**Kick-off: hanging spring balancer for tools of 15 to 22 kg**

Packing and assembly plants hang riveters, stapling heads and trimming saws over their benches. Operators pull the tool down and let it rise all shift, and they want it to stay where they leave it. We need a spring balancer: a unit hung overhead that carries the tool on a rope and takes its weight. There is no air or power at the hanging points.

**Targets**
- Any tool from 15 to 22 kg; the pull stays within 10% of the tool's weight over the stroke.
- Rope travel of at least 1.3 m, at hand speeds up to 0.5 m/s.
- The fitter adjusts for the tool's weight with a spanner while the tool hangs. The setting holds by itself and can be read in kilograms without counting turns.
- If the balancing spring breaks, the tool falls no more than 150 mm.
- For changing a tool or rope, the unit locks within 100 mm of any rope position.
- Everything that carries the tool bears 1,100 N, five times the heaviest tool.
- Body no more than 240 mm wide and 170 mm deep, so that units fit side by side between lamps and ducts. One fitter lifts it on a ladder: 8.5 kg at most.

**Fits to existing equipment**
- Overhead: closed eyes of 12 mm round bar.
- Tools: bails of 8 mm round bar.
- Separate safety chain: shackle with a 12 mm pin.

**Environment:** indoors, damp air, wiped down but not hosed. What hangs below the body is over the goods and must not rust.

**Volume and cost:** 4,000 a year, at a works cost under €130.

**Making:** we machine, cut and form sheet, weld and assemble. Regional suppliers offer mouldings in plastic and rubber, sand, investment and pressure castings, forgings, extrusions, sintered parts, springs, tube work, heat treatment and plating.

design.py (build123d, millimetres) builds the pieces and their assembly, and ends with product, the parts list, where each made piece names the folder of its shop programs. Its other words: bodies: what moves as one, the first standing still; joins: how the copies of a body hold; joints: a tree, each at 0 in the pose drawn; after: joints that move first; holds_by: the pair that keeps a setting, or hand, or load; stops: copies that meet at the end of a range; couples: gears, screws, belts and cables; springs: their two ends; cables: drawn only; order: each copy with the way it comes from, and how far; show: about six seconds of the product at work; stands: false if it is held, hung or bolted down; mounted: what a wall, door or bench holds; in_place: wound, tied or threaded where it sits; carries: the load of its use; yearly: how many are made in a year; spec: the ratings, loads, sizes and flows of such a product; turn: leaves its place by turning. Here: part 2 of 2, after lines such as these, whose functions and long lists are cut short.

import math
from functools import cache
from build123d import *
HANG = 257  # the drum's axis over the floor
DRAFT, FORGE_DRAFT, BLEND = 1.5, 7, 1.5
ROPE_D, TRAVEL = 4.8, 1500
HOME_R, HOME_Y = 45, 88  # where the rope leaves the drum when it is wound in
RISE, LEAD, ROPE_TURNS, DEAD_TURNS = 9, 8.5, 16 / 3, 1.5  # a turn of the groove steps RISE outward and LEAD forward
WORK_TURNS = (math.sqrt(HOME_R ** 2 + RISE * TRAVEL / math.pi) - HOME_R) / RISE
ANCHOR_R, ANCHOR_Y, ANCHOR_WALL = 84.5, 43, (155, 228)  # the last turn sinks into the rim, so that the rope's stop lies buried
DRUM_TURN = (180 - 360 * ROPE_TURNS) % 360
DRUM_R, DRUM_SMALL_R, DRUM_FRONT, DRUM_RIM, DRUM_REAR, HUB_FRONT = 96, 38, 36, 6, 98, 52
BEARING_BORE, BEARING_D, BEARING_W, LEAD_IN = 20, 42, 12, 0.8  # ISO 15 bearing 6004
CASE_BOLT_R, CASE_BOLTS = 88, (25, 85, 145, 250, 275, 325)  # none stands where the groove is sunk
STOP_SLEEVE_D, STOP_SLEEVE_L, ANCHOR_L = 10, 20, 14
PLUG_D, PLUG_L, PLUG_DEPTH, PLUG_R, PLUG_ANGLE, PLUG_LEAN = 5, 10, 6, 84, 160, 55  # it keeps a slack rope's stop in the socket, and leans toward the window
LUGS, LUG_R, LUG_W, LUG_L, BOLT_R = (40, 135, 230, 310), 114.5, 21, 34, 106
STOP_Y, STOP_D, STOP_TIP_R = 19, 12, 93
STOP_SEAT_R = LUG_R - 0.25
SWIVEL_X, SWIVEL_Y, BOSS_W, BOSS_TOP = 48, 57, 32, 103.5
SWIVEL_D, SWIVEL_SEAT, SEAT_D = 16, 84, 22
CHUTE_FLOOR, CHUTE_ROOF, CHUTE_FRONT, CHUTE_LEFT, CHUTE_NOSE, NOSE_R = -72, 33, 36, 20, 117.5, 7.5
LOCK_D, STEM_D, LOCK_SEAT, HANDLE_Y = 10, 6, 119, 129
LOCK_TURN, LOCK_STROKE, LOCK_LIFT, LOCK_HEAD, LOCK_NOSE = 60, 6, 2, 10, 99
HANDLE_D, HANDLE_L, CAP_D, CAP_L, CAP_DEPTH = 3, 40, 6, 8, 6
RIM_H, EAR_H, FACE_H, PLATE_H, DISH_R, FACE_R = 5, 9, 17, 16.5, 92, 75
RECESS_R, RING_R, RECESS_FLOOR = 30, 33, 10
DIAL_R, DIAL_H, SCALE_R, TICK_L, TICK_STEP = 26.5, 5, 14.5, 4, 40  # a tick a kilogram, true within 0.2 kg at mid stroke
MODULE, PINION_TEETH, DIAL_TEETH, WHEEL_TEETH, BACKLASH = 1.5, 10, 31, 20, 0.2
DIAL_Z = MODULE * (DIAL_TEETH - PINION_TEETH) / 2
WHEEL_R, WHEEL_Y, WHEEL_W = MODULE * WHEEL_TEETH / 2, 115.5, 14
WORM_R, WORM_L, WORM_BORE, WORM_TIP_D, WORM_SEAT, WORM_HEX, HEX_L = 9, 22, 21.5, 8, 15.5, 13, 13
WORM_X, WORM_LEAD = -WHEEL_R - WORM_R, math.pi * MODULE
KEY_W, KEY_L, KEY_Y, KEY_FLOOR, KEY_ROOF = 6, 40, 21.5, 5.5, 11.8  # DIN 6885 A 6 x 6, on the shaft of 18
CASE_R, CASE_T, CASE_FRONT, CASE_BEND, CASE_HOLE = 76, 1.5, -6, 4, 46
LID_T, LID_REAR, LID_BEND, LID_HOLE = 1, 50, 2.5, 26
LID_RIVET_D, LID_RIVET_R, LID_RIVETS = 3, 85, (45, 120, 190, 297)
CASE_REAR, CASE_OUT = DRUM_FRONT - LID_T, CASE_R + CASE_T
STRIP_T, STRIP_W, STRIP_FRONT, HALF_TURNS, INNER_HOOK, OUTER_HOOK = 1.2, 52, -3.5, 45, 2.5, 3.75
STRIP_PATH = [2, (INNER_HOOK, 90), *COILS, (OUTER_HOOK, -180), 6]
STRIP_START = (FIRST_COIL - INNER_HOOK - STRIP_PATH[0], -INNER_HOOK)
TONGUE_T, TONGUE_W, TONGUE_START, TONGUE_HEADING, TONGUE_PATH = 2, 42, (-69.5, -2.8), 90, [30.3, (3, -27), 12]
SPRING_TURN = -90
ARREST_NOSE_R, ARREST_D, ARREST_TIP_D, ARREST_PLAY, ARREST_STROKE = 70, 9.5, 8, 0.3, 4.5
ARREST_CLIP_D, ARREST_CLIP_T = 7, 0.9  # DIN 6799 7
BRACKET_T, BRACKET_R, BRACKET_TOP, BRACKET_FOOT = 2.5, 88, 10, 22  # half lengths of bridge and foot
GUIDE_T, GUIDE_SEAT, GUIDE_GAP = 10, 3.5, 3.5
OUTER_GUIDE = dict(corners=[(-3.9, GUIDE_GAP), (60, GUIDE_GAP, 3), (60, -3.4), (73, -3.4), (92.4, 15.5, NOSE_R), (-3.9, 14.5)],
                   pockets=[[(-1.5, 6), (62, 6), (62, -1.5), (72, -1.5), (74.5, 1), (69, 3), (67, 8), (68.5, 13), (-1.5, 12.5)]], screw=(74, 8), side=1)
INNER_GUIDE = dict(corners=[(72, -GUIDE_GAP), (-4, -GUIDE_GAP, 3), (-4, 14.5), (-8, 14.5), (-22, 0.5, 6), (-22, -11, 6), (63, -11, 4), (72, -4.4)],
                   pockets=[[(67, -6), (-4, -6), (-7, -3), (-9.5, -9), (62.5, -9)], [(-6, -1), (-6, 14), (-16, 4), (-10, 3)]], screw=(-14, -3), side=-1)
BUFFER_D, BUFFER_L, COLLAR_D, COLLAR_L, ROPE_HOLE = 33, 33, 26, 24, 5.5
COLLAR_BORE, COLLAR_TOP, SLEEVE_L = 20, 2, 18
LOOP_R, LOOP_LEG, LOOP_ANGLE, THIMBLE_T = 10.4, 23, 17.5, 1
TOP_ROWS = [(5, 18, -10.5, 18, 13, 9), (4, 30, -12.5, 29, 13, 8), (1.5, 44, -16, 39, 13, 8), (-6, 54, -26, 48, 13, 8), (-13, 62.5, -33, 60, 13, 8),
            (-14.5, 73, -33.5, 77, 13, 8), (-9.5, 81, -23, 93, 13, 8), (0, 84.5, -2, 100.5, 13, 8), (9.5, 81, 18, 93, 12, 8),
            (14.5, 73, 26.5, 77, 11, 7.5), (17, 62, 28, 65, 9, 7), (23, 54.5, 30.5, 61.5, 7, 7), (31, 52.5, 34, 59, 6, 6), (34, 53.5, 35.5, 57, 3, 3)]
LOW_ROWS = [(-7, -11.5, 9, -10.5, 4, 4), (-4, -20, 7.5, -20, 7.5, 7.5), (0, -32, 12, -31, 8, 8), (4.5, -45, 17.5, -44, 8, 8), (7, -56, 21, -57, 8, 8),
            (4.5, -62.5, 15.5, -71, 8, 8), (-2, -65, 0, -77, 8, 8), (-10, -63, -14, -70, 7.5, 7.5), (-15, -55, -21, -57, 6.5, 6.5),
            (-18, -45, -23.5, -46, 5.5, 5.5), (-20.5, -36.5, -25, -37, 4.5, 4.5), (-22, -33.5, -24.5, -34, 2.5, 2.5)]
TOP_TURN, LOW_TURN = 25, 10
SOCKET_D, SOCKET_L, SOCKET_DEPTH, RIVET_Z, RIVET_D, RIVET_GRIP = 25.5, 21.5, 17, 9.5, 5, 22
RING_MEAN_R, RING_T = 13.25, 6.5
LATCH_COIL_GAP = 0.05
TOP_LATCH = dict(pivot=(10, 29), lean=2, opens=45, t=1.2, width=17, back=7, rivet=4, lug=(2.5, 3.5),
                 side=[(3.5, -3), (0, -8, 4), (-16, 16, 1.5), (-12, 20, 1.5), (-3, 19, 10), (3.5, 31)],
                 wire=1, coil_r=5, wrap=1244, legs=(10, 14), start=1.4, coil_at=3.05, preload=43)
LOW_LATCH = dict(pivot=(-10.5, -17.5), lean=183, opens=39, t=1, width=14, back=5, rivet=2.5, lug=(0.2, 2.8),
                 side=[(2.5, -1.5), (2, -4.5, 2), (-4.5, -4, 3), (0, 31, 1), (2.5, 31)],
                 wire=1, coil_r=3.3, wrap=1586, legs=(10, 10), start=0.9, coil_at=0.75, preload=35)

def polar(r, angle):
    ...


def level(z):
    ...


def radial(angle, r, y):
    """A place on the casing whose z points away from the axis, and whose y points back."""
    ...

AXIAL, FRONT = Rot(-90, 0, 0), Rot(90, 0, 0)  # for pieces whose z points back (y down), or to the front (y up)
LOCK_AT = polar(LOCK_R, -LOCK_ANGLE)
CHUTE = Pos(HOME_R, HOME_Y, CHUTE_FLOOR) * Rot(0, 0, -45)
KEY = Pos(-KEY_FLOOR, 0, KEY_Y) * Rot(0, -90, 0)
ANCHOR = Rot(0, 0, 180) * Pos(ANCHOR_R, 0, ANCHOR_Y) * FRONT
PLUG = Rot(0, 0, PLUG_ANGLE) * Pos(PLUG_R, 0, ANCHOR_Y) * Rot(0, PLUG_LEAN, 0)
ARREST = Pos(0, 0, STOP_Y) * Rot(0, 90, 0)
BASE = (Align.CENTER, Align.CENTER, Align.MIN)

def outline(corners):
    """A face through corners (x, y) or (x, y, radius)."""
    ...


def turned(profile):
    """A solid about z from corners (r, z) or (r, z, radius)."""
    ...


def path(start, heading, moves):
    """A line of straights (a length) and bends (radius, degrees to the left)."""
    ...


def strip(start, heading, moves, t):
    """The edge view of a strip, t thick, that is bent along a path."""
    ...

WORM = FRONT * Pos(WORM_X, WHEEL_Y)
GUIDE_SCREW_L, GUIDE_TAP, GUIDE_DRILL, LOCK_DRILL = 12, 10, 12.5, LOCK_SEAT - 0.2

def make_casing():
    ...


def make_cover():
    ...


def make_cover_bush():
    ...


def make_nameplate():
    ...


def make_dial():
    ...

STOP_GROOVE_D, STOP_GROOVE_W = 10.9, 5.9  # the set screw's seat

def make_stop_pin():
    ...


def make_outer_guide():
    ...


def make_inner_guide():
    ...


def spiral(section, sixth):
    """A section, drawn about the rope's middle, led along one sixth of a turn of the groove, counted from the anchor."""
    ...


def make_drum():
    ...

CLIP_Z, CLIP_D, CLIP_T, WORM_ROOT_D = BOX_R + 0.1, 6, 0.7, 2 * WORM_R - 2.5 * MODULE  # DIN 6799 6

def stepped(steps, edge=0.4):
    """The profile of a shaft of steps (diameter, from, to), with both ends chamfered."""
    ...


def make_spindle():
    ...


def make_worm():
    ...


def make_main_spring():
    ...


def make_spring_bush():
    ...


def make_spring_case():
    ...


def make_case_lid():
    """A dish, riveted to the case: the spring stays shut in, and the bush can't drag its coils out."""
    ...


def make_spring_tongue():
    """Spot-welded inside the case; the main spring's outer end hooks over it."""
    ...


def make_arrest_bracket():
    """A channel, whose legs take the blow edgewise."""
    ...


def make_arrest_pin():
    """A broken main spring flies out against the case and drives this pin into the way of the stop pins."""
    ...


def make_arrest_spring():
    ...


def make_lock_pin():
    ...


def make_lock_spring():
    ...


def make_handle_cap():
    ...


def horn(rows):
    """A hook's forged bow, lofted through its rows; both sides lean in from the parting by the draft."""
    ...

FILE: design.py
def latch_lug(corners, lug, pivot, rivet, width, t, **_):
    """The web that carries a latch; a boss on each side fills the latch, and one is the spring's arbor."""
    with BuildPart() as web:
        for amount in (lug[0], -lug[1]):
            extrude(outline(corners), amount=amount, taper=FORGE_DRAFT)
        fillet([e for e in web.faces().filter_by(Plane.XY).edges() if abs(e.center().Z) > 2], 1.2)
        foot, top, high = rivet / 2 + 1.45, rivet / 2 + 0.85, width / 2 - t - 0.3
        with Locations(pivot):
            add(turned([(0, -high), (top, -high), (foot, 0), (top, high), (0, high)]))
    return FRONT * web.part


@cache
def top_hook_forging():
    x, z = TOP_LATCH["pivot"]
    with BuildPart() as hook:
        add(horn(TOP_ROWS))
        add(turned([(0, -3), (SOCKET_D / 2, -3), (SOCKET_D / 2, SOCKET_L, 1.5), (0, SOCKET_L + 1.5)]), rotation=(0, 0, 45))
        for side in (-1, 1):  # stock at the socket's mouth, drafted from the parting
            split(bisect_by=Plane(Location((0, 0, -2.5), (side * FORGE_DRAFT, 0, 0))))
        add(latch_lug([(-3, SOCKET_L - 4, 2), (x - 1, SOCKET_L - 4, 2), (x + 5, z, 5), (0, z + 16, 2)], **TOP_LATCH))
        for side in (FRONT, AXIAL):  # the rivet's seats
            with Locations(Pos(0, 0, RIVET_Z) * side * Pos(0, 0, RIVET_GRIP / 2)):
                Cone(4.6, 6.6, 2.5, align=BASE, mode=Mode.SUBTRACT)
    return hook.part


def make_top_hook():
    with BuildPart() as hook:
        add(top_hook_forging())
        split(bisect_by=Plane.XY)
        Cylinder(SWIVEL_D / 2, SOCKET_DEPTH, align=BASE, mode=Mode.SUBTRACT)
        for at, d in (((0, RIVET_Z), RIVET_D), (TOP_LATCH["pivot"], TOP_LATCH["rivet"])):
            with Locations(FRONT * Pos(at)):
                Cylinder(d / 2 + 0.05, 2 * SOCKET_D, mode=Mode.SUBTRACT)
    return hook.part


@cache
def load_hook_forging():
    x, z = LOW_LATCH["pivot"]
    with BuildPart() as hook:
        add(horn(LOW_ROWS))
        Torus(RING_MEAN_R, RING_T / 2, rotation=(90, 0, 90))
        add(latch_lug([(x - 2.5, z + 10, 2), (x - 3.2, z - 3.2, 3), (x + 13, z - 3.2, 2), (x + 11, z + 3, 2)], **LOW_LATCH))
    return hook.part


def make_load_hook():
    with BuildPart() as hook:
        add(load_hook_forging())
        with Locations(FRONT * Pos(LOW_LATCH["pivot"])):
            Cylinder(LOW_LATCH["rivet"] / 2 + 0.05, 2 * RING_T, mode=Mode.SUBTRACT)
    return hook.part


HOOK_Z = BOSS_TOP + 0.5
SWIVEL_SHAFT = [(SEAT_D - 1, SWIVEL_SEAT - 3, SWIVEL_SEAT), (SWIVEL_D - 0.1, SWIVEL_SEAT, HOOK_Z + SOCKET_DEPTH - 0.5)]


def make_swivel_shaft():
    with BuildPart() as shaft:
        add(turned(stepped(SWIVEL_SHAFT)))
        with Locations(Pos(0, 0, HOOK_Z + RIVET_Z) * FRONT):
            Cylinder(RIVET_D / 2 + 0.05, SEAT_D, mode=Mode.SUBTRACT)
    return shaft.part


def latch(t, width, back, rivet, side, **_):
    """A channel, bent at a radius of one thickness, whose cheeks straddle the hook."""
    with BuildPart() as channel:
        extrude(strip((back - t / 2, 0), 90, [width / 2 - 2 * t, (1.5 * t, 90), 30], t), amount=40, both=True)
        mirror(about=Plane.XZ)
        with BuildSketch(Plane.XZ):
            add(outline([(back + 1, side[0][1]), *side, (back + 1, side[-1][1])]))
            Circle(rivet / 2 + 0.1, mode=Mode.SUBTRACT)
        extrude(amount=width, both=True, mode=Mode.INTERSECT)
    return channel.part


def make_top_latch():
    return latch(**TOP_LATCH)


def make_load_latch():
    return latch(**LOW_LATCH)


def spring_line(wire, coil_r, wrap, legs, **_):
    coil = Edge.make_helix(wire + LATCH_COIL_GAP, (wire + LATCH_COIL_GAP) * wrap / 360, coil_r)
    return Wire([Edge.make_line((coil_r, -legs[0]), coil @ 0), coil, Edge.make_line(coil @ 1, coil @ 1 + polar(legs[1], wrap + 90))])


def latch_spring(spec):
    """A torsion spring on the latch's rivet: one leg on the hook, the other in the latch's back."""
    line = spring_line(**spec)
    with BuildPart() as spring:
        with BuildSketch(Plane(line @ 0, z_dir=line % 0)):
            Circle(spec["wire"] / 2)
        sweep(path=line)
    return spring.part


def make_top_latch_spring():
    return latch_spring(TOP_LATCH)


def make_load_latch_spring():
    return latch_spring(LOW_LATCH)


# Rope end

def make_buffer():
    return turned([(ROPE_D / 2 + 0.1, 0), (BUFFER_D / 2 - 0.3, 0, 2), (BUFFER_D / 2, BUFFER_L), (ROPE_D / 2 - 0.2, BUFFER_L)])


def make_collar():
    with BuildPart() as collar:
        add(turned(stepped([(COLLAR_D, 0, COLLAR_L)])))
        Cylinder(COLLAR_BORE / 2, COLLAR_L - COLLAR_TOP, align=BASE, mode=Mode.SUBTRACT)
        Hole(ROPE_HOLE / 2)
    return collar.part


# Bought parts

def ring(bore, d, h):
    return turned([(bore / 2, 0), (d / 2, 0), (d / 2, h), (bore / 2, h)])


def make_wound_rope():
    """The rope's turns on the drum."""
    with BuildSketch() as section:
        Circle(ROPE_D / 2)
    with BuildPart() as rope:
        for sixth in range(round(6 * ROPE_TURNS)):
            add(spiral(section, sixth))
        with Locations(ANCHOR):
            Cylinder(ROPE_D / 2, STOP_SLEEVE_L, align=BASE)
    return rope.part


LOOP = path((-LOOP_R, 0), 90, [(LOOP_R, -LOOP_ANGLE), LOOP_LEG, (10, LOOP_ANGLE)])
LEG_X, LOOP_H = -(LOOP @ 1).X, (LOOP @ 1).Y  # where the legs enter the sleeve


def make_rope_eye():
    """The rope's lower end: down through buffer and collar, round the thimble in six laid strands, and back into the sleeve."""
    line = path((-LEG_X, LOOP_H), -90, [(10, -LOOP_ANGLE), LOOP_LEG, (LOOP_R, 180 + 2 * LOOP_ANGLE), LOOP_LEG, (10, -LOOP_ANGLE)])
    strands = Wire([Edge.make_three_point_arc(polar(1.8, a - 30), polar(ROPE_D / 2 - 0.05, a), polar(1.8, a + 30)) for a in range(0, 360, 60)])
    with BuildPart() as rope:
        add(Solid.make_loft([Plane(line @ (k / 54), (0, 0, 1), line % (k / 54)) * Rot(0, 0, 20 * k) * strands for k in range(55)]))
        for x, length in ((-LEG_X, SLEEVE_L + COLLAR_TOP + BUFFER_L), (LEG_X, SLEEVE_L)):
            with Locations(Pos(x, LOOP_H) * AXIAL):
                Cylinder(ROPE_D / 2, length, align=BASE)
    return rope.part


def make_thimble():
    leg, seat = LOOP_LEG - 4, ROPE_D / 2
    line = path(Vector(polar(LOOP_R, 180 - LOOP_ANGLE)) + Vector(polar(leg, 90 - LOOP_ANGLE)), -90 - LOOP_ANGLE, [leg, (LOOP_R, 180 + 2 * LOOP_ANGLE), leg])
    with BuildPart() as thimble:
        with BuildSketch(Plane(line @ 0, (0, 0, 1), line % 0)):
            add(strip((-seat - THIMBLE_T / 2, 0), -90, [(seat + THIMBLE_T / 2, 180)], THIMBLE_T))
        sweep(path=line)
    return thimble.part


def make_eye_sleeve():
    with BuildPart() as sleeve:
        with BuildSketch():
            SlotCenterToCenter(2 * LEG_X, 2 * ROPE_D)
            with Locations((-LEG_X, 0), (LEG_X, 0)):
                Circle(ROPE_D / 2, mode=Mode.SUBTRACT)
        extrude(amount=SLEEVE_L)
    return sleeve.part


def screw(d, length, head, key=0):
    """A shank under a turned head, with a hexagon socket of that key."""
    with BuildPart() as body:
        add(turned([(0, -length), (d / 2 - 0.6, -length), (d / 2, 0.6 - length), (d / 2, 0), *head]))
        if key:
            with BuildSketch(level(head[-1][1])):
                RegularPolygon(key / 2, 6, major_radius=False)
            extrude(amount=-0.7 * key, mode=Mode.SUBTRACT)
    return body.part


def make_hex_bolt(length):
    with BuildPart() as bolt:
        add(screw(6, length, [(5.8, 0), (5.8, 3.5), (4.9, 4), (0, 4)]))
        with BuildSketch():
            RegularPolygon(5, 6, major_radius=False)
        extrude(amount=length, both=True, mode=Mode.INTERSECT)
    return bolt.part


def make_dial_screw():
    with BuildPart() as body:
        add(screw(4, 6, [(2.75, 0), (2.75, DIAL_H), (4.25, DIAL_H), (4.25, DIAL_H + 2.4, 1), (0, DIAL_H + 2.4)]))
        with Locations((0, 0, DIAL_H + 2.4)):
            Box(10, 1, 2.4, mode=Mode.SUBTRACT)
    return body.part


WASHER_T = 1.6


def make_spring_washer():
    with BuildPart() as washer:
        add(ring(6.1, 11.8, WASHER_T))
        with Locations(Location((5, 0, WASHER_T / 2), (30, 0, 0))):
            Box(6, 0.4, 6, mode=Mode.SUBTRACT)
    return washer.part


def make_rivet(d, grip):
    with BuildPart() as rivet:
        with BuildSketch(Plane.XZ):
            with BuildLine():
                shank = Polyline((0, 0.6 * d), (0, -grip / 2), (d / 2, -grip / 2), (d / 2, 0), (0.875 * d, 0))
                TangentArc(shank @ 0, shank @ 1, tangent=(1, 0))
            make_face()
        revolve()
        mirror(about=level(-grip / 2))
    return rivet.part


def make_key():
    with BuildPart() as key:
        with BuildSketch():
            SlotOverall(KEY_L, KEY_W)
        extrude(amount=KEY_W)
    return key.part


def split_ring(bore, d, h, gap):
    """An E-ring or a spring pin, open toward +x."""
    with BuildPart() as body:
        add(ring(bore, d, h))
        with Locations((d / 2, 0)):
            Box(d, gap, 2 * h, mode=Mode.SUBTRACT)
    return body.part


UNIT = Pos(0, 0, HANG)
BACKWARD, FORWARD = UNIT * AXIAL, UNIT * FRONT
TOP_HOOK = UNIT * Pos(SWIVEL_X, SWIVEL_Y, HOOK_Z) * Rot(0, 0, TOP_TURN)
COLLAR = UNIT * Pos(HOME_R, HOME_Y, CHUTE_FLOOR - GUIDE_T - BUFFER_L - COLLAR_L)
SLEEVE = COLLAR * Rot(0, 0, 90 + LOW_TURN) * Pos(LEG_X, 0, COLLAR_L - COLLAR_TOP - SLEEVE_L)
THIMBLE = SLEEVE * Pos(0, 0, -LOOP_H)
LOAD_HOOK = THIMBLE * Rot(0, 0, -90) * Pos(0, 0, ROPE_D / 2 + THIMBLE_T - LOOP_R + RING_T / 2 - RING_MEAN_R)
TOP_PIVOT, LOW_PIVOT = (hook * Pos(s["pivot"][0], 0, s["pivot"][1]) * Rot(0, s["lean"], 0) for hook, s in ((TOP_HOOK, TOP_LATCH), (LOAD_HOOK, LOW_LATCH)))
TOP_COIL, LOW_COIL = (pivot * FRONT * Pos(0, 0, s["coil_at"]) * Rot(0, 0, -s["start"] - s["wrap"]) for pivot, s in ((TOP_PIVOT, TOP_LATCH), (LOW_PIVOT, LOW_LATCH)))
LOCK, SPRING, DRUM = BACKWARD * Pos(LOCK_AT), BACKWARD * Rot(0, 0, SPRING_TURN), BACKWARD * Rot(0, 0, DRUM_TURN)

if __name__ == "__main__":
    cover_bolt, case_bolt, washer = make_hex_bolt(20), make_hex_bolt(12), make_spring_washer()
    stop_pin, set_screw, cap = make_stop_pin(), screw(6, 10, [(0, 0)], 3), make_handle_cap()
    guide_screw = screw(5, GUIDE_SCREW_L, [(4.75, 0), (4.75, 0.4), (3.7, 2, 4), (1.9, 2.75), (0, 2.75)], 3)
    inner_ring, outer_ring = ring(BEARING_BORE, 27, BEARING_W), ring(27.1, BEARING_D, BEARING_W)
    bearings = [BACKWARD * Pos(0, 0, y) for y in (HUB_FRONT, DRUM_REAR - BEARING_W)]
    ears = [FORWARD * Pos(*polar(BOLT_R, a), EAR_H) for a in LUGS]
    flange = [FORWARD * Pos(*polar(CASE_BOLT_R, -a - DRUM_TURN), CASE_T - CASE_REAR) for a in CASE_BOLTS]
    lid_rivet = make_rivet(LID_RIVET_D, CASE_T + LID_T)
    assembly = Compound(children=[
        BACKWARD * make_casing(),  # Casing-1
        FORWARD * make_cover(),  # Cover-1
        FORWARD * make_cover_bush(),  # Cover bush-1
        *[ear * washer for ear in ears],  # Cover washer
        *[ear * Pos(0, 0, WASHER_T) * cover_bolt for ear in ears],  # Cover bolt
        FORWARD * Pos(0, 0, PLATE_H) * make_nameplate(),  # Nameplate-1
        FORWARD * Pos(0, DIAL_Z, RECESS_FLOOR + 0.1) * make_dial(),  # Dial-1
        FORWARD * Pos(0, DIAL_Z, RECESS_FLOOR) * make_dial_screw(),  # Dial screw-1
        *[UNIT * radial(a, STOP_SEAT_R, STOP_Y) * stop_pin for a in LUGS],  # Stop pin
        *[BACKWARD * Pos(*polar(BOLT_R, -a), STOP_Y + STOP_GROOVE_D / 2 + 10) * set_screw for a in LUGS],  # Set screw
        UNIT * CHUTE * make_outer_guide(),  # Outer guide-1
        UNIT * CHUTE * make_inner_guide(),  # Inner guide-1
        *[UNIT * CHUTE * Pos(*half["screw"], -GUIDE_SEAT) * Rot(180, 0, 0) * guide_screw for half in (OUTER_GUIDE, INNER_GUIDE)],  # Guide screw
        DRUM * make_drum(),  # Drum-1
        *[place * outer_ring for place in bearings],  # Bearing outer ring
        *[place * inner_ring for place in bearings],  # Bearing inner ring
        BACKWARD * make_spindle(),  # Spindle-1
        BACKWARD * KEY * make_key(),  # Key-1
        BACKWARD * WORM * make_worm(),  # Worm-1
        BACKWARD * WORM * Pos(0, 0, WORM_SEAT - 1) * ring(WORM_TIP_D, 14, 1),  # Thrust washer-1
        BACKWARD * WORM * Pos(0, 0, CLIP_Z) * split_ring(CLIP_D, 2 * CLIP_D, CLIP_T, 5.2),  # E-ring-1
        SPRING * make_spring_bush(),  # Spring bush-1
        SPRING * Pos(0, 0, STRIP_FRONT) * make_main_spring(),  # Main spring-1
        BACKWARD * make_spring_case(),  # Spring case-1
        SPRING * Pos(0, 0, STRIP_FRONT + (STRIP_W - TONGUE_W) / 2) * make_spring_tongue(),  # Spring tongue-1
        BACKWARD * make_case_lid(),  # Case lid-1
        *[BACKWARD * Pos(*polar(LID_RIVET_R, a), DRUM_FRONT) * lid_rivet for a in LID_RIVETS],  # Lid rivet
        *[place * washer for place in flange],  # Case washer
        *[place * Pos(0, 0, WASHER_T) * case_bolt for place in flange],  # Case bolt
        BACKWARD * Pos(0, 0, STOP_Y) * make_arrest_bracket(),  # Arrest bracket-1
        BACKWARD * ARREST * make_arrest_pin(),  # Arrest pin-1
        BACKWARD * ARREST * Pos(0, 0, CASE_OUT) * Rot(0, 0, 90) * split_ring(ARREST_CLIP_D, 2 * ARREST_CLIP_D, ARREST_CLIP_T, 5.8),  # Arrest ring-1
        BACKWARD * ARREST * Pos(0, 0, CASE_OUT + ARREST_CLIP_T) * make_arrest_spring(),  # Arrest spring-1
        LOCK * make_lock_pin(),  # Lock pin-1
        LOCK * Pos(0, 0, LOCK_NOSE + LOCK_HEAD) * make_lock_spring(),  # Lock spring-1
        LOCK * Pos(0, HANDLE_L / 2, HANDLE_Y) * FRONT * Rot(0, 0, 90) * split_ring(HANDLE_D - 1.2, HANDLE_D, HANDLE_L, 0.36),  # Lock handle-1
        *[LOCK * Pos(0, 0, HANDLE_Y) * way * Pos(0, 0, HANDLE_L / 2 - CAP_DEPTH) * cap for way in (FRONT, AXIAL)],  # Handle cap
        TOP_HOOK * make_top_hook(),  # Top hook-1
        TOP_HOOK * Pos(0, 0, -HOOK_Z) * make_swivel_shaft(),  # Swivel shaft-1
        TOP_HOOK * Pos(0, -RIVET_GRIP / 2, RIVET_Z) * FRONT * make_rivet(RIVET_D, RIVET_GRIP),  # Swivel rivet-1
        TOP_PIVOT * make_top_latch(),  # Top latch-1
        TOP_COIL * make_top_latch_spring(),  # Top latch spring-1
        TOP_PIVOT * Pos(0, -TOP_LATCH["width"] / 2) * FRONT * make_rivet(TOP_LATCH["rivet"], TOP_LATCH["width"]),  # Top latch rivet-1
        DRUM * make_wound_rope(),  # Wound rope-1
        DRUM * ANCHOR * ring(ROPE_D, STOP_SLEEVE_D, STOP_SLEEVE_L),  # Stop sleeve-1
        DRUM * PLUG * Pos(0, 0, PLUG_L - PLUG_DEPTH) * screw(PLUG_D, PLUG_L, [(0, 0)], 2.5),  # Rope plug-1
        COLLAR * Pos(0, 0, COLLAR_L) * make_buffer(),  # Buffer-1
        COLLAR * make_collar(),  # Collar-1
        SLEEVE * make_eye_sleeve(),  # Eye sleeve-1
        THIMBLE * FRONT * make_rope_eye(),  # Rope eye-1
        THIMBLE * FRONT * make_thimble(),  # Thimble-1
        LOAD_HOOK * make_load_hook(),  # Load hook-1
        LOW_PIVOT * make_load_latch(),  # Load latch-1
        LOW_COIL * make_load_latch_spring(),  # Load latch spring-1
        LOW_PIVOT * Pos(0, -LOW_LATCH["width"] / 2) * FRONT * make_rivet(LOW_LATCH["rivet"], LOW_LATCH["width"]),  # Load latch rivet-1
    ])


def made(name, material, finish, **more):
    return {name: {"folder": name.lower().replace(" ", "_"), "material": material, "finish": finish, **more}}


def copies(name, count):
    return [f"{name}-{k + 1}" for k in range(count)]


def spot(place, *at):
    return list((place * Pos(*at)).position)


def way(place, *along):
    return list((place * Pos(*along)).position - place.position)


def put(names, side, travel, **more):
    return {"put": [names] if isinstance(names, str) else names, "from": side, "travel": travel, **more}


def leg_tips(place, spec):
    line = spring_line(**spec)
    return [spot(place, line @ u) for u in (0, 1)]


def latch_steps(kind, pivot):
    return [{"put": [f"{kind} hook-1"]}, put(f"{kind} latch spring-1", way(pivot, 0, -1, 0), 15),
            put(f"{kind} latch-1", way(pivot, 1, 0, -0.5 if kind == "Top" else -0.9), 50, turn={"at": spot(pivot, 0, 0, 0), "axis": way(pivot, 0, -1, 0), "angle": 30}),
            put(f"{kind} latch rivet-1", way(pivot, 0, -1, 0), 30)]


UP, DOWN, FORE, AFT, RIGHT, LEFT = [0, 0, 1], [0, 0, -1], [0, -1, 0], [0, 1, 0], [1, 0, 0], [-1, 0, 0]
STEEL, STAINLESS, ALLOY, DIE_CAST = "free-cutting steel 11SMnPb30", "stainless steel 304", "alloy steel 42CrMo4", "aluminium A380"
ROPE = {"bought": "wire rope 4.8 mm 7x19 stainless, 13 kN", "material": "wire rope", "finish": "stainless steel"}
WORM_PER_TICK = TICK_STEP * DIAL_TEETH / PINION_TEETH * WHEEL_TEETH
TOP_TIPS, LOW_TIPS = leg_tips(TOP_COIL, TOP_LATCH), leg_tips(LOW_COIL, LOW_LATCH)
STRIP_LINE = path(STRIP_START, 0, STRIP_PATH)
ROPE_LEAVES = spot(UNIT * CHUTE, 0, 0, 0)

product = {
    "name": "Spring balancer 15-22 kg",
    "yearly": 4000,
    "pieces": {
        **made("Casing", DIE_CAST, "polished aluminium"),
        **made("Cover", DIE_CAST, "polished aluminium"),
        **made("Cover bush", "phosphor bronze", "bronze"),
        **made("Nameplate", "PET", "white plastic"),
        **made("Dial", "acetal (POM)", "#1fae3c plastic"),
        **made("Stop pin", "bolt steel 23MnB4", "zinc steel"),
        **made("Outer guide", "acetal (POM)", "white plastic"),
        **made("Inner guide", "acetal (POM)", "white plastic"),
        **made("Drum", DIE_CAST, "aluminium"),
        **made("Spindle", ALLOY, "steel"),
        **made("Worm", "steel C45", "blackened steel"),
        **made("Spring bush", STEEL, "steel"),
        **made("Main spring", "spring steel", "blackened steel"),
        **made("Spring case", "steel DC01", "zinc steel"),
        **made("Spring tongue", "structural steel S355", "zinc steel"),
        **made("Case lid", "galvanised steel DX51D", "zinc steel"),
        **made("Arrest bracket", "structural steel S355", "zinc steel"),
        **made("Arrest pin", ALLOY, "blackened steel"),
        **made("Arrest spring", "spring steel", "steel"),
        **made("Lock pin", "stainless steel 303", "stainless steel"),
        **made("Lock spring", STAINLESS, "stainless steel"),
        **made("Handle cap", "TPE", "black plastic"),
        **made("Top hook", "steel C45", "zinc steel"),
        **made("Swivel shaft", "steel C45", "zinc steel"),
        **made("Top latch", "steel DC01", "zinc steel"),
        **made("Top latch spring", "stainless spring steel 301", "stainless steel", flexible=True),
        **made("Buffer", "rubber NBR", "black rubber"),
        **made("Collar", "aluminium 6061-T6", "polished aluminium"),
        **made("Load hook", "stainless steel 420", "stainless steel"),
        **made("Load latch", STAINLESS, "stainless steel"),
        **made("Load latch spring", "stainless spring steel 301", "stainless steel", flexible=True),
        "Cover bolt": {"bought": "ISO4017 M6x20", "finish": "stainless steel"},
        "Case bolt": {"bought": "ISO4017 M6x12"},
        **{name: {"bought": "spring lock washer M6, DIN 127 B, 6.1 x 11.8 x 1.6", "material": "stainless steel", "finish": "stainless steel", "grams": 0.9}
           for name in ("Cover washer", "Case washer")},
        # Dial screw, set screws, guide screws and rope plug go in with thread-locking compound
        "Dial screw": {"bought": "slotted shoulder screw DIN 923 M4 x 5", "material": "stainless steel", "finish": "stainless steel", "grams": 2.5,
                       "threads": [{"male": True, "d": 4, "pitch": 0.7, "from": [0, 0, 0], "to": [0, 0, -6]}]},
        "Set screw": {"bought": "ISO4026 M6x10", "finish": "stainless steel"},
        "Guide screw": {"bought": "ISO7380 M5x12", "finish": "stainless steel"},
        "Rope plug": {"bought": "ISO4026 M5x10"},
        "Bearing outer ring": {"bought": "BEARING 6004"},
        "Bearing inner ring": {"bought": "BEARING 6004"},
        "Key": {"bought": "parallel key DIN6885 A 6 x 6 x 40, steel C45", "material": "steel C45", "finish": "bright steel", "grams": 10.9},
        "Thrust washer": {"bought": "shim ring 8 x 14 x 1, steel, DIN 988", "material": "steel strip, cold rolled", "finish": "steel", "grams": 0.8},
        "E-ring": {"bought": "DIN6799 6"},
        "Arrest ring": {"bought": "DIN6799 7"},
        "Lock handle": {"bought": "slotted spring pin ISO 8752 3 x 40, stainless", "material": "stainless spring steel", "finish": "stainless steel", "grams": 1.3},
        # Rivets are named by their grip as set; as bought, each is 1.5 d longer for the closing head
        "Lid rivet": {"bought": "RIVET 3x2.5", "finish": "zinc steel"},
        "Swivel rivet": {"bought": "RIVET 5x22", "finish": "stainless steel"},
        "Top latch rivet": {"bought": "RIVET 4x17", "finish": "zinc steel"},  # both latch rivets are spun over lightly, so that the latches turn
        "Load latch rivet": {"bought": "RIVET 2.5x14", "finish": "stainless steel"},
        "Wound rope": {**ROPE, "grams": 210},
        "Rope eye": {**ROPE, "bought": "wire rope 4.8 mm 7x19 stainless, looped end", "grams": 15},
        "Thimble": {"bought": "rope thimble DIN 6899 for 5 mm, stainless", "material": "stainless steel", "finish": "stainless steel", "grams": 5},
        "Eye sleeve": {"bought": "oval swage sleeve for 5 mm rope, copper", "material": "copper", "finish": "copper", "grams": 12},
        "Stop sleeve": {"bought": "round swage stop 10 x 20 for 5 mm rope, stainless", "material": "stainless steel", "finish": "stainless steel", "grams": 9.5},
    },
    "bodies": {
        "casing": ["Casing-1"],
        # The main spring's outer end turns with the drum and its inner end stays with the spindle
        "drum": ["Drum-1", *copies("Bearing outer ring", 2), "Spring case-1", "Spring tongue-1", "Case lid-1", *copies("Lid rivet", 4), *copies("Case washer", 6),
                 *copies("Case bolt", 6), "Main spring-1", "Arrest bracket-1", "Arrest spring-1", "Wound rope-1", "Stop sleeve-1", "Rope plug-1"],
        "arrest": ["Arrest pin-1", "Arrest ring-1"],
        "spindle": ["Spindle-1", "Key-1", "Spring bush-1", *copies("Bearing inner ring", 2)],
        "worm": ["Worm-1", "Thrust washer-1", "E-ring-1"],
        "dial": ["Dial-1"],
        "lock": ["Lock pin-1", "Lock handle-1", *copies("Handle cap", 2)],
        "top hook": ["Top hook-1", "Swivel shaft-1", "Swivel rivet-1", "Top latch rivet-1", "Top latch spring-1"],
        "top latch": ["Top latch-1"],
        "load hook": ["Rope eye-1", "Eye sleeve-1", "Thimble-1", "Collar-1", "Buffer-1", "Load hook-1", "Load latch rivet-1", "Load latch spring-1"],
        "load latch": ["Load latch-1"],
    },
    "joins": [
        ["Cover bush-1", "Cover-1", "press"], ["Nameplate-1", "Cover-1", "glue"],
        *[[name, "Drum-1", "press"] for name in copies("Bearing outer ring", 2)],
        ["Spring tongue-1", "Spring case-1", "weld"], ["Arrest bracket-1", "Spring case-1", "weld"],  # the tongue by two spots, the bracket by fillets round its legs' ends
        ["Lock handle-1", "Lock pin-1", "press"], *[[name, "Lock handle-1", "press"] for name in copies("Handle cap", 2)],
        # The rope is not knotted: it lies round drum and thimble, and the two swaged sleeves carry the pull
        ["Wound rope-1", "Drum-1", "tie"], ["Stop sleeve-1", "Wound rope-1", "crimp"], ["Eye sleeve-1", "Rope eye-1", "crimp"],
        ["Buffer-1", "Rope eye-1", "press"], ["Rope eye-1", "Thimble-1", "tie"], ["Load hook-1", "Thimble-1", "linked"],
    ],
    "joints": [
        # The spring balances the load and friction holds the rest. The range is the rated travel; no stop ends it, and the
        # rope's anchor comes a turn and a half later
        {"name": "drum", "type": "hinge", "on": "casing", "moves": "drum", "at": spot(BACKWARD, 0, 0, ANCHOR_Y), "axis": AFT, "range": [0, 360 * WORK_TURNS], "holds_by": "load"},
        {"name": "rope", "type": "cord", "on": "casing", "moves": "load hook", "at": ROPE_LEAVES, "axis": DOWN, "range": [0, TRAVEL]},
        # Worm, spindle and dial have no stop; the setting runs from 15 to 22 kg in about 48 turns of the worm
        {"name": "worm", "type": "hinge", "on": "casing", "moves": "worm", "at": spot(BACKWARD * WORM, 0, 0, 0), "axis": UP,
         "holds_by": ["Worm-1", "Spindle-1"]},
        {"name": "spindle", "type": "hinge", "on": "casing", "moves": "spindle", "at": spot(BACKWARD, 0, 0, WHEEL_Y), "axis": AFT},
        {"name": "dial", "type": "hinge", "on": "casing", "moves": "dial", "at": spot(FORWARD, 0, DIAL_Z, RECESS_FLOOR), "axis": AFT},
        # No hand moves the arrest: the main spring's outer coil drives it out when the spring goes slack
        {"name": "arrest", "type": "slide", "on": "drum", "moves": "arrest", "at": spot(BACKWARD * ARREST, 0, 0, CASE_OUT), "axis": RIGHT, "range": [0, ARREST_STROKE]},
        # The handle is lifted, then turned, then let drop; it turns only while lifted, and drops only into a hole of the drum
        {"name": "lock", "type": "turn-slide", "on": "casing", "moves": "lock", "at": spot(LOCK, 0, 0, LOCK_SEAT), "axis": FORE,
         "range": {"slide": [-LOCK_LIFT, LOCK_STROKE], "turn": [0, LOCK_TURN]}, "after": {"lock.slide": -LOCK_LIFT, "lock.turn": LOCK_TURN}},
        {"name": "swivel", "type": "hinge", "on": "casing", "moves": "top hook", "at": spot(TOP_HOOK, 0, 0, 0), "axis": UP},
        {"name": "top latch", "type": "hinge", "on": "top hook", "moves": "top latch", "at": spot(TOP_PIVOT, 0, 0, 0), "axis": way(TOP_PIVOT, 0, -1, 0), "range": [0, TOP_LATCH["opens"]]},
        {"name": "load latch", "type": "hinge", "on": "load hook", "moves": "load latch", "at": spot(LOW_PIVOT, 0, 0, 0), "axis": way(LOW_PIVOT, 0, -1, 0), "range": [0, LOW_LATCH["opens"]]},
    ],
    "stops": [
        {"joint": "rope", "at": 0, "between": ["Buffer-1", "Inner guide-1"]},
        {"joint": "arrest", "at": 0, "between": ["Arrest ring-1", "Spring case-1"]},
        {"joint": "arrest", "at": ARREST_STROKE, "between": ["Arrest pin-1", "Arrest bracket-1"]},
        {"joint": "lock.slide", "at": -LOCK_LIFT, "between": ["Lock pin-1", "Casing-1"]},
        {"joint": "top latch", "at": 0, "between": ["Top latch-1", "Top hook-1"]},
        {"joint": "load latch", "at": 0, "between": ["Load latch-1", "Load hook-1"]},
    ],
    "couples": [
        {"follows": "rope", "drive": "drum", "ratio": TRAVEL / WORK_TURNS / 360, "drum": "Drum-1"},  # the mean of a radius that grows
        {"follows": "spindle", "drive": "worm", "ratio": -1 / WHEEL_TEETH, "between": ["Spindle-1", "Worm-1"]},
        {"follows": "dial", "drive": "spindle", "ratio": PINION_TEETH / DIAL_TEETH, "between": ["Dial-1", "Spindle-1"]},
    ],
    "springs": [
        {"copy": "Main spring-1", "from": ["spindle", spot(SPRING * Pos(0, 0, STRIP_FRONT + STRIP_W / 2), STRIP_LINE @ 0)],
         "to": ["drum", spot(SPRING * Pos(0, 0, STRIP_FRONT + STRIP_W / 2), STRIP_LINE @ 1)]},
        {"copy": "Arrest spring-1", "from": ["drum", spot(BACKWARD * ARREST, 0, 0, BRACKET_R)], "to": ["arrest", spot(BACKWARD * ARREST, 0, 0, CASE_OUT + ARREST_CLIP_T)]},
        {"copy": "Lock spring-1", "from": ["casing", spot(LOCK, 0, 0, LOCK_SEAT)], "to": ["lock", spot(LOCK, 0, 0, LOCK_NOSE + LOCK_HEAD)]},
        {"copy": "Top latch spring-1", "from": ["top hook", TOP_TIPS[0]], "to": ["top latch", TOP_TIPS[1]]},
        {"copy": "Load latch spring-1", "from": ["load hook", LOW_TIPS[0]], "to": ["load latch", LOW_TIPS[1]]},
    ],
    "cables": [{"d": ROPE_D, "finish": "stainless steel", "through": [["casing", spot(UNIT, HOME_R, HOME_Y, 0), DOWN], ["casing", ROPE_LEAVES, DOWN], ["load hook", spot(COLLAR, 0, 0, COLLAR_L + BUFFER_L), DOWN]]}],
    "order": [
        {"put": ["Casing-1"]},
        {"put": ["Swivel shaft-1"], "path": [[0, 0, -50], [0, -100, 0]]},
        {"group": "top hook", "steps": latch_steps("Top", TOP_PIVOT)}, put("@top hook", UP, 30), put("Swivel rivet-1", way(TOP_HOOK, 0, -1, 0), 30),
        put("Lock spring-1", FORE, 130), put("Lock pin-1", FORE, 140), put("Lock handle-1", UP, 45), put("Handle cap-1", UP, 10), put("Handle cap-2", DOWN, 10),
        {"group": "cartridge", "steps": [
            {"put": ["Spring case-1"]}, put("Spring tongue-1", AFT, 45), put("Arrest bracket-1", RIGHT, 30),
            put("Arrest spring-1", UP, 35), put("Arrest pin-1", LEFT, 30), put("Arrest ring-1", UP, 35),
            put("Main spring-1", AFT, 55), put("Case lid-1", AFT, 20), put(copies("Lid rivet", 4), AFT, 20)]},
        {"group": "drum", "steps": [
            {"put": ["Drum-1"]}, put(["Bearing outer ring-1", "Bearing inner ring-1"], FORE, 35), put(["Bearing outer ring-2", "Bearing inner ring-2"], AFT, 20),
            put("Spindle-1", AFT, 120), put("Key-1", LEFT, 15),
            put("@cartridge", FORE, 70), put(copies("Case washer", 6), FORE, 45), put(copies("Case bolt", 6), FORE, 55), put("Spring bush-1", FORE, 70),
            # The rope set's swaged stop is led up the chute, anchored in the drum and wound on; its hook end is listed last
            {"put": ["Wound rope-1"], "in_place": "wound"}, {"put": ["Stop sleeve-1"], "path": [way(DRUM * ANCHOR, 0, 0, STOP_SLEEVE_L + 1), way(DRUM * ANCHOR, 20, 20, 0)]}, put("Rope plug-1", way(DRUM * PLUG, 0, 0, 1), 25)]},
        put("@drum", FORE, 140),
        {"group": "cover", "steps": [{"put": ["Cover-1"]}, put("Cover bush-1", AFT, 15), put("Nameplate-1", FORE, 10)]},
        put("@cover", FORE, 30), put(copies("Cover washer", 4), FORE, 15), put(copies("Cover bolt", 4), FORE, 30),
        put("Thrust washer-1", DOWN, 50), put("Worm-1", DOWN, 55, lead=WORM_LEAD, at=spot(BACKWARD * WORM, 0, 0, 0)), put("E-ring-1", LEFT, 15),
        {"group": "rope end", "steps": [
            *latch_steps("Load", LOW_PIVOT), {"put": ["Thimble-1"], "in_place": "opened"}, {"put": ["Rope eye-1"], "in_place": "threaded"},
            put("Eye sleeve-1", UP, 60), put("Collar-1", UP, 65), put("Buffer-1", UP, 40)]},
        # The stop pins go in once the spring is tensioned against the drum lock and has let the arrest pin back
        *[put(f"Stop pin-{k + 1}", way(radial(a, 0, 0), 0, 0, 1), 30) for k, a in enumerate(LUGS)], put(copies("Set screw", 4), AFT, 110),
        put("Inner guide-1", DOWN, 20), put("Outer guide-1", DOWN, 20), put(copies("Guide screw", 2), DOWN, 25), put("@rope end", DOWN, 60),
        put("Dial-1", FORE, 15), put("Dial screw-1", FORE, 20),
    ],
    "show": [{"move": {"worm": 2 * WORM_PER_TICK}, "seconds": 1.2}, {"move": {"load latch": LOW_LATCH["opens"]}, "seconds": 0.5}, {"move": {"load latch": 0}, "seconds": 0.3},
             {"move": {"drum": 360}, "seconds": 2}, {"move": {"drum": 0}, "seconds": 2}],
    "carries": [{"on": ["Load hook-1"], "newtons": 216}],
    "stands": False,
    "mounted": ["Top hook-1"],
    "spec": {"size": [218, 157, None], "grams": 7200,
             "mates": [["Drum-1", "housing seat 6004"], ["Spindle-1", "shaft seat 6004"]],
             "loads": [{"on": "Load hook-1", "newtons": 216, "way": DOWN}]},
}
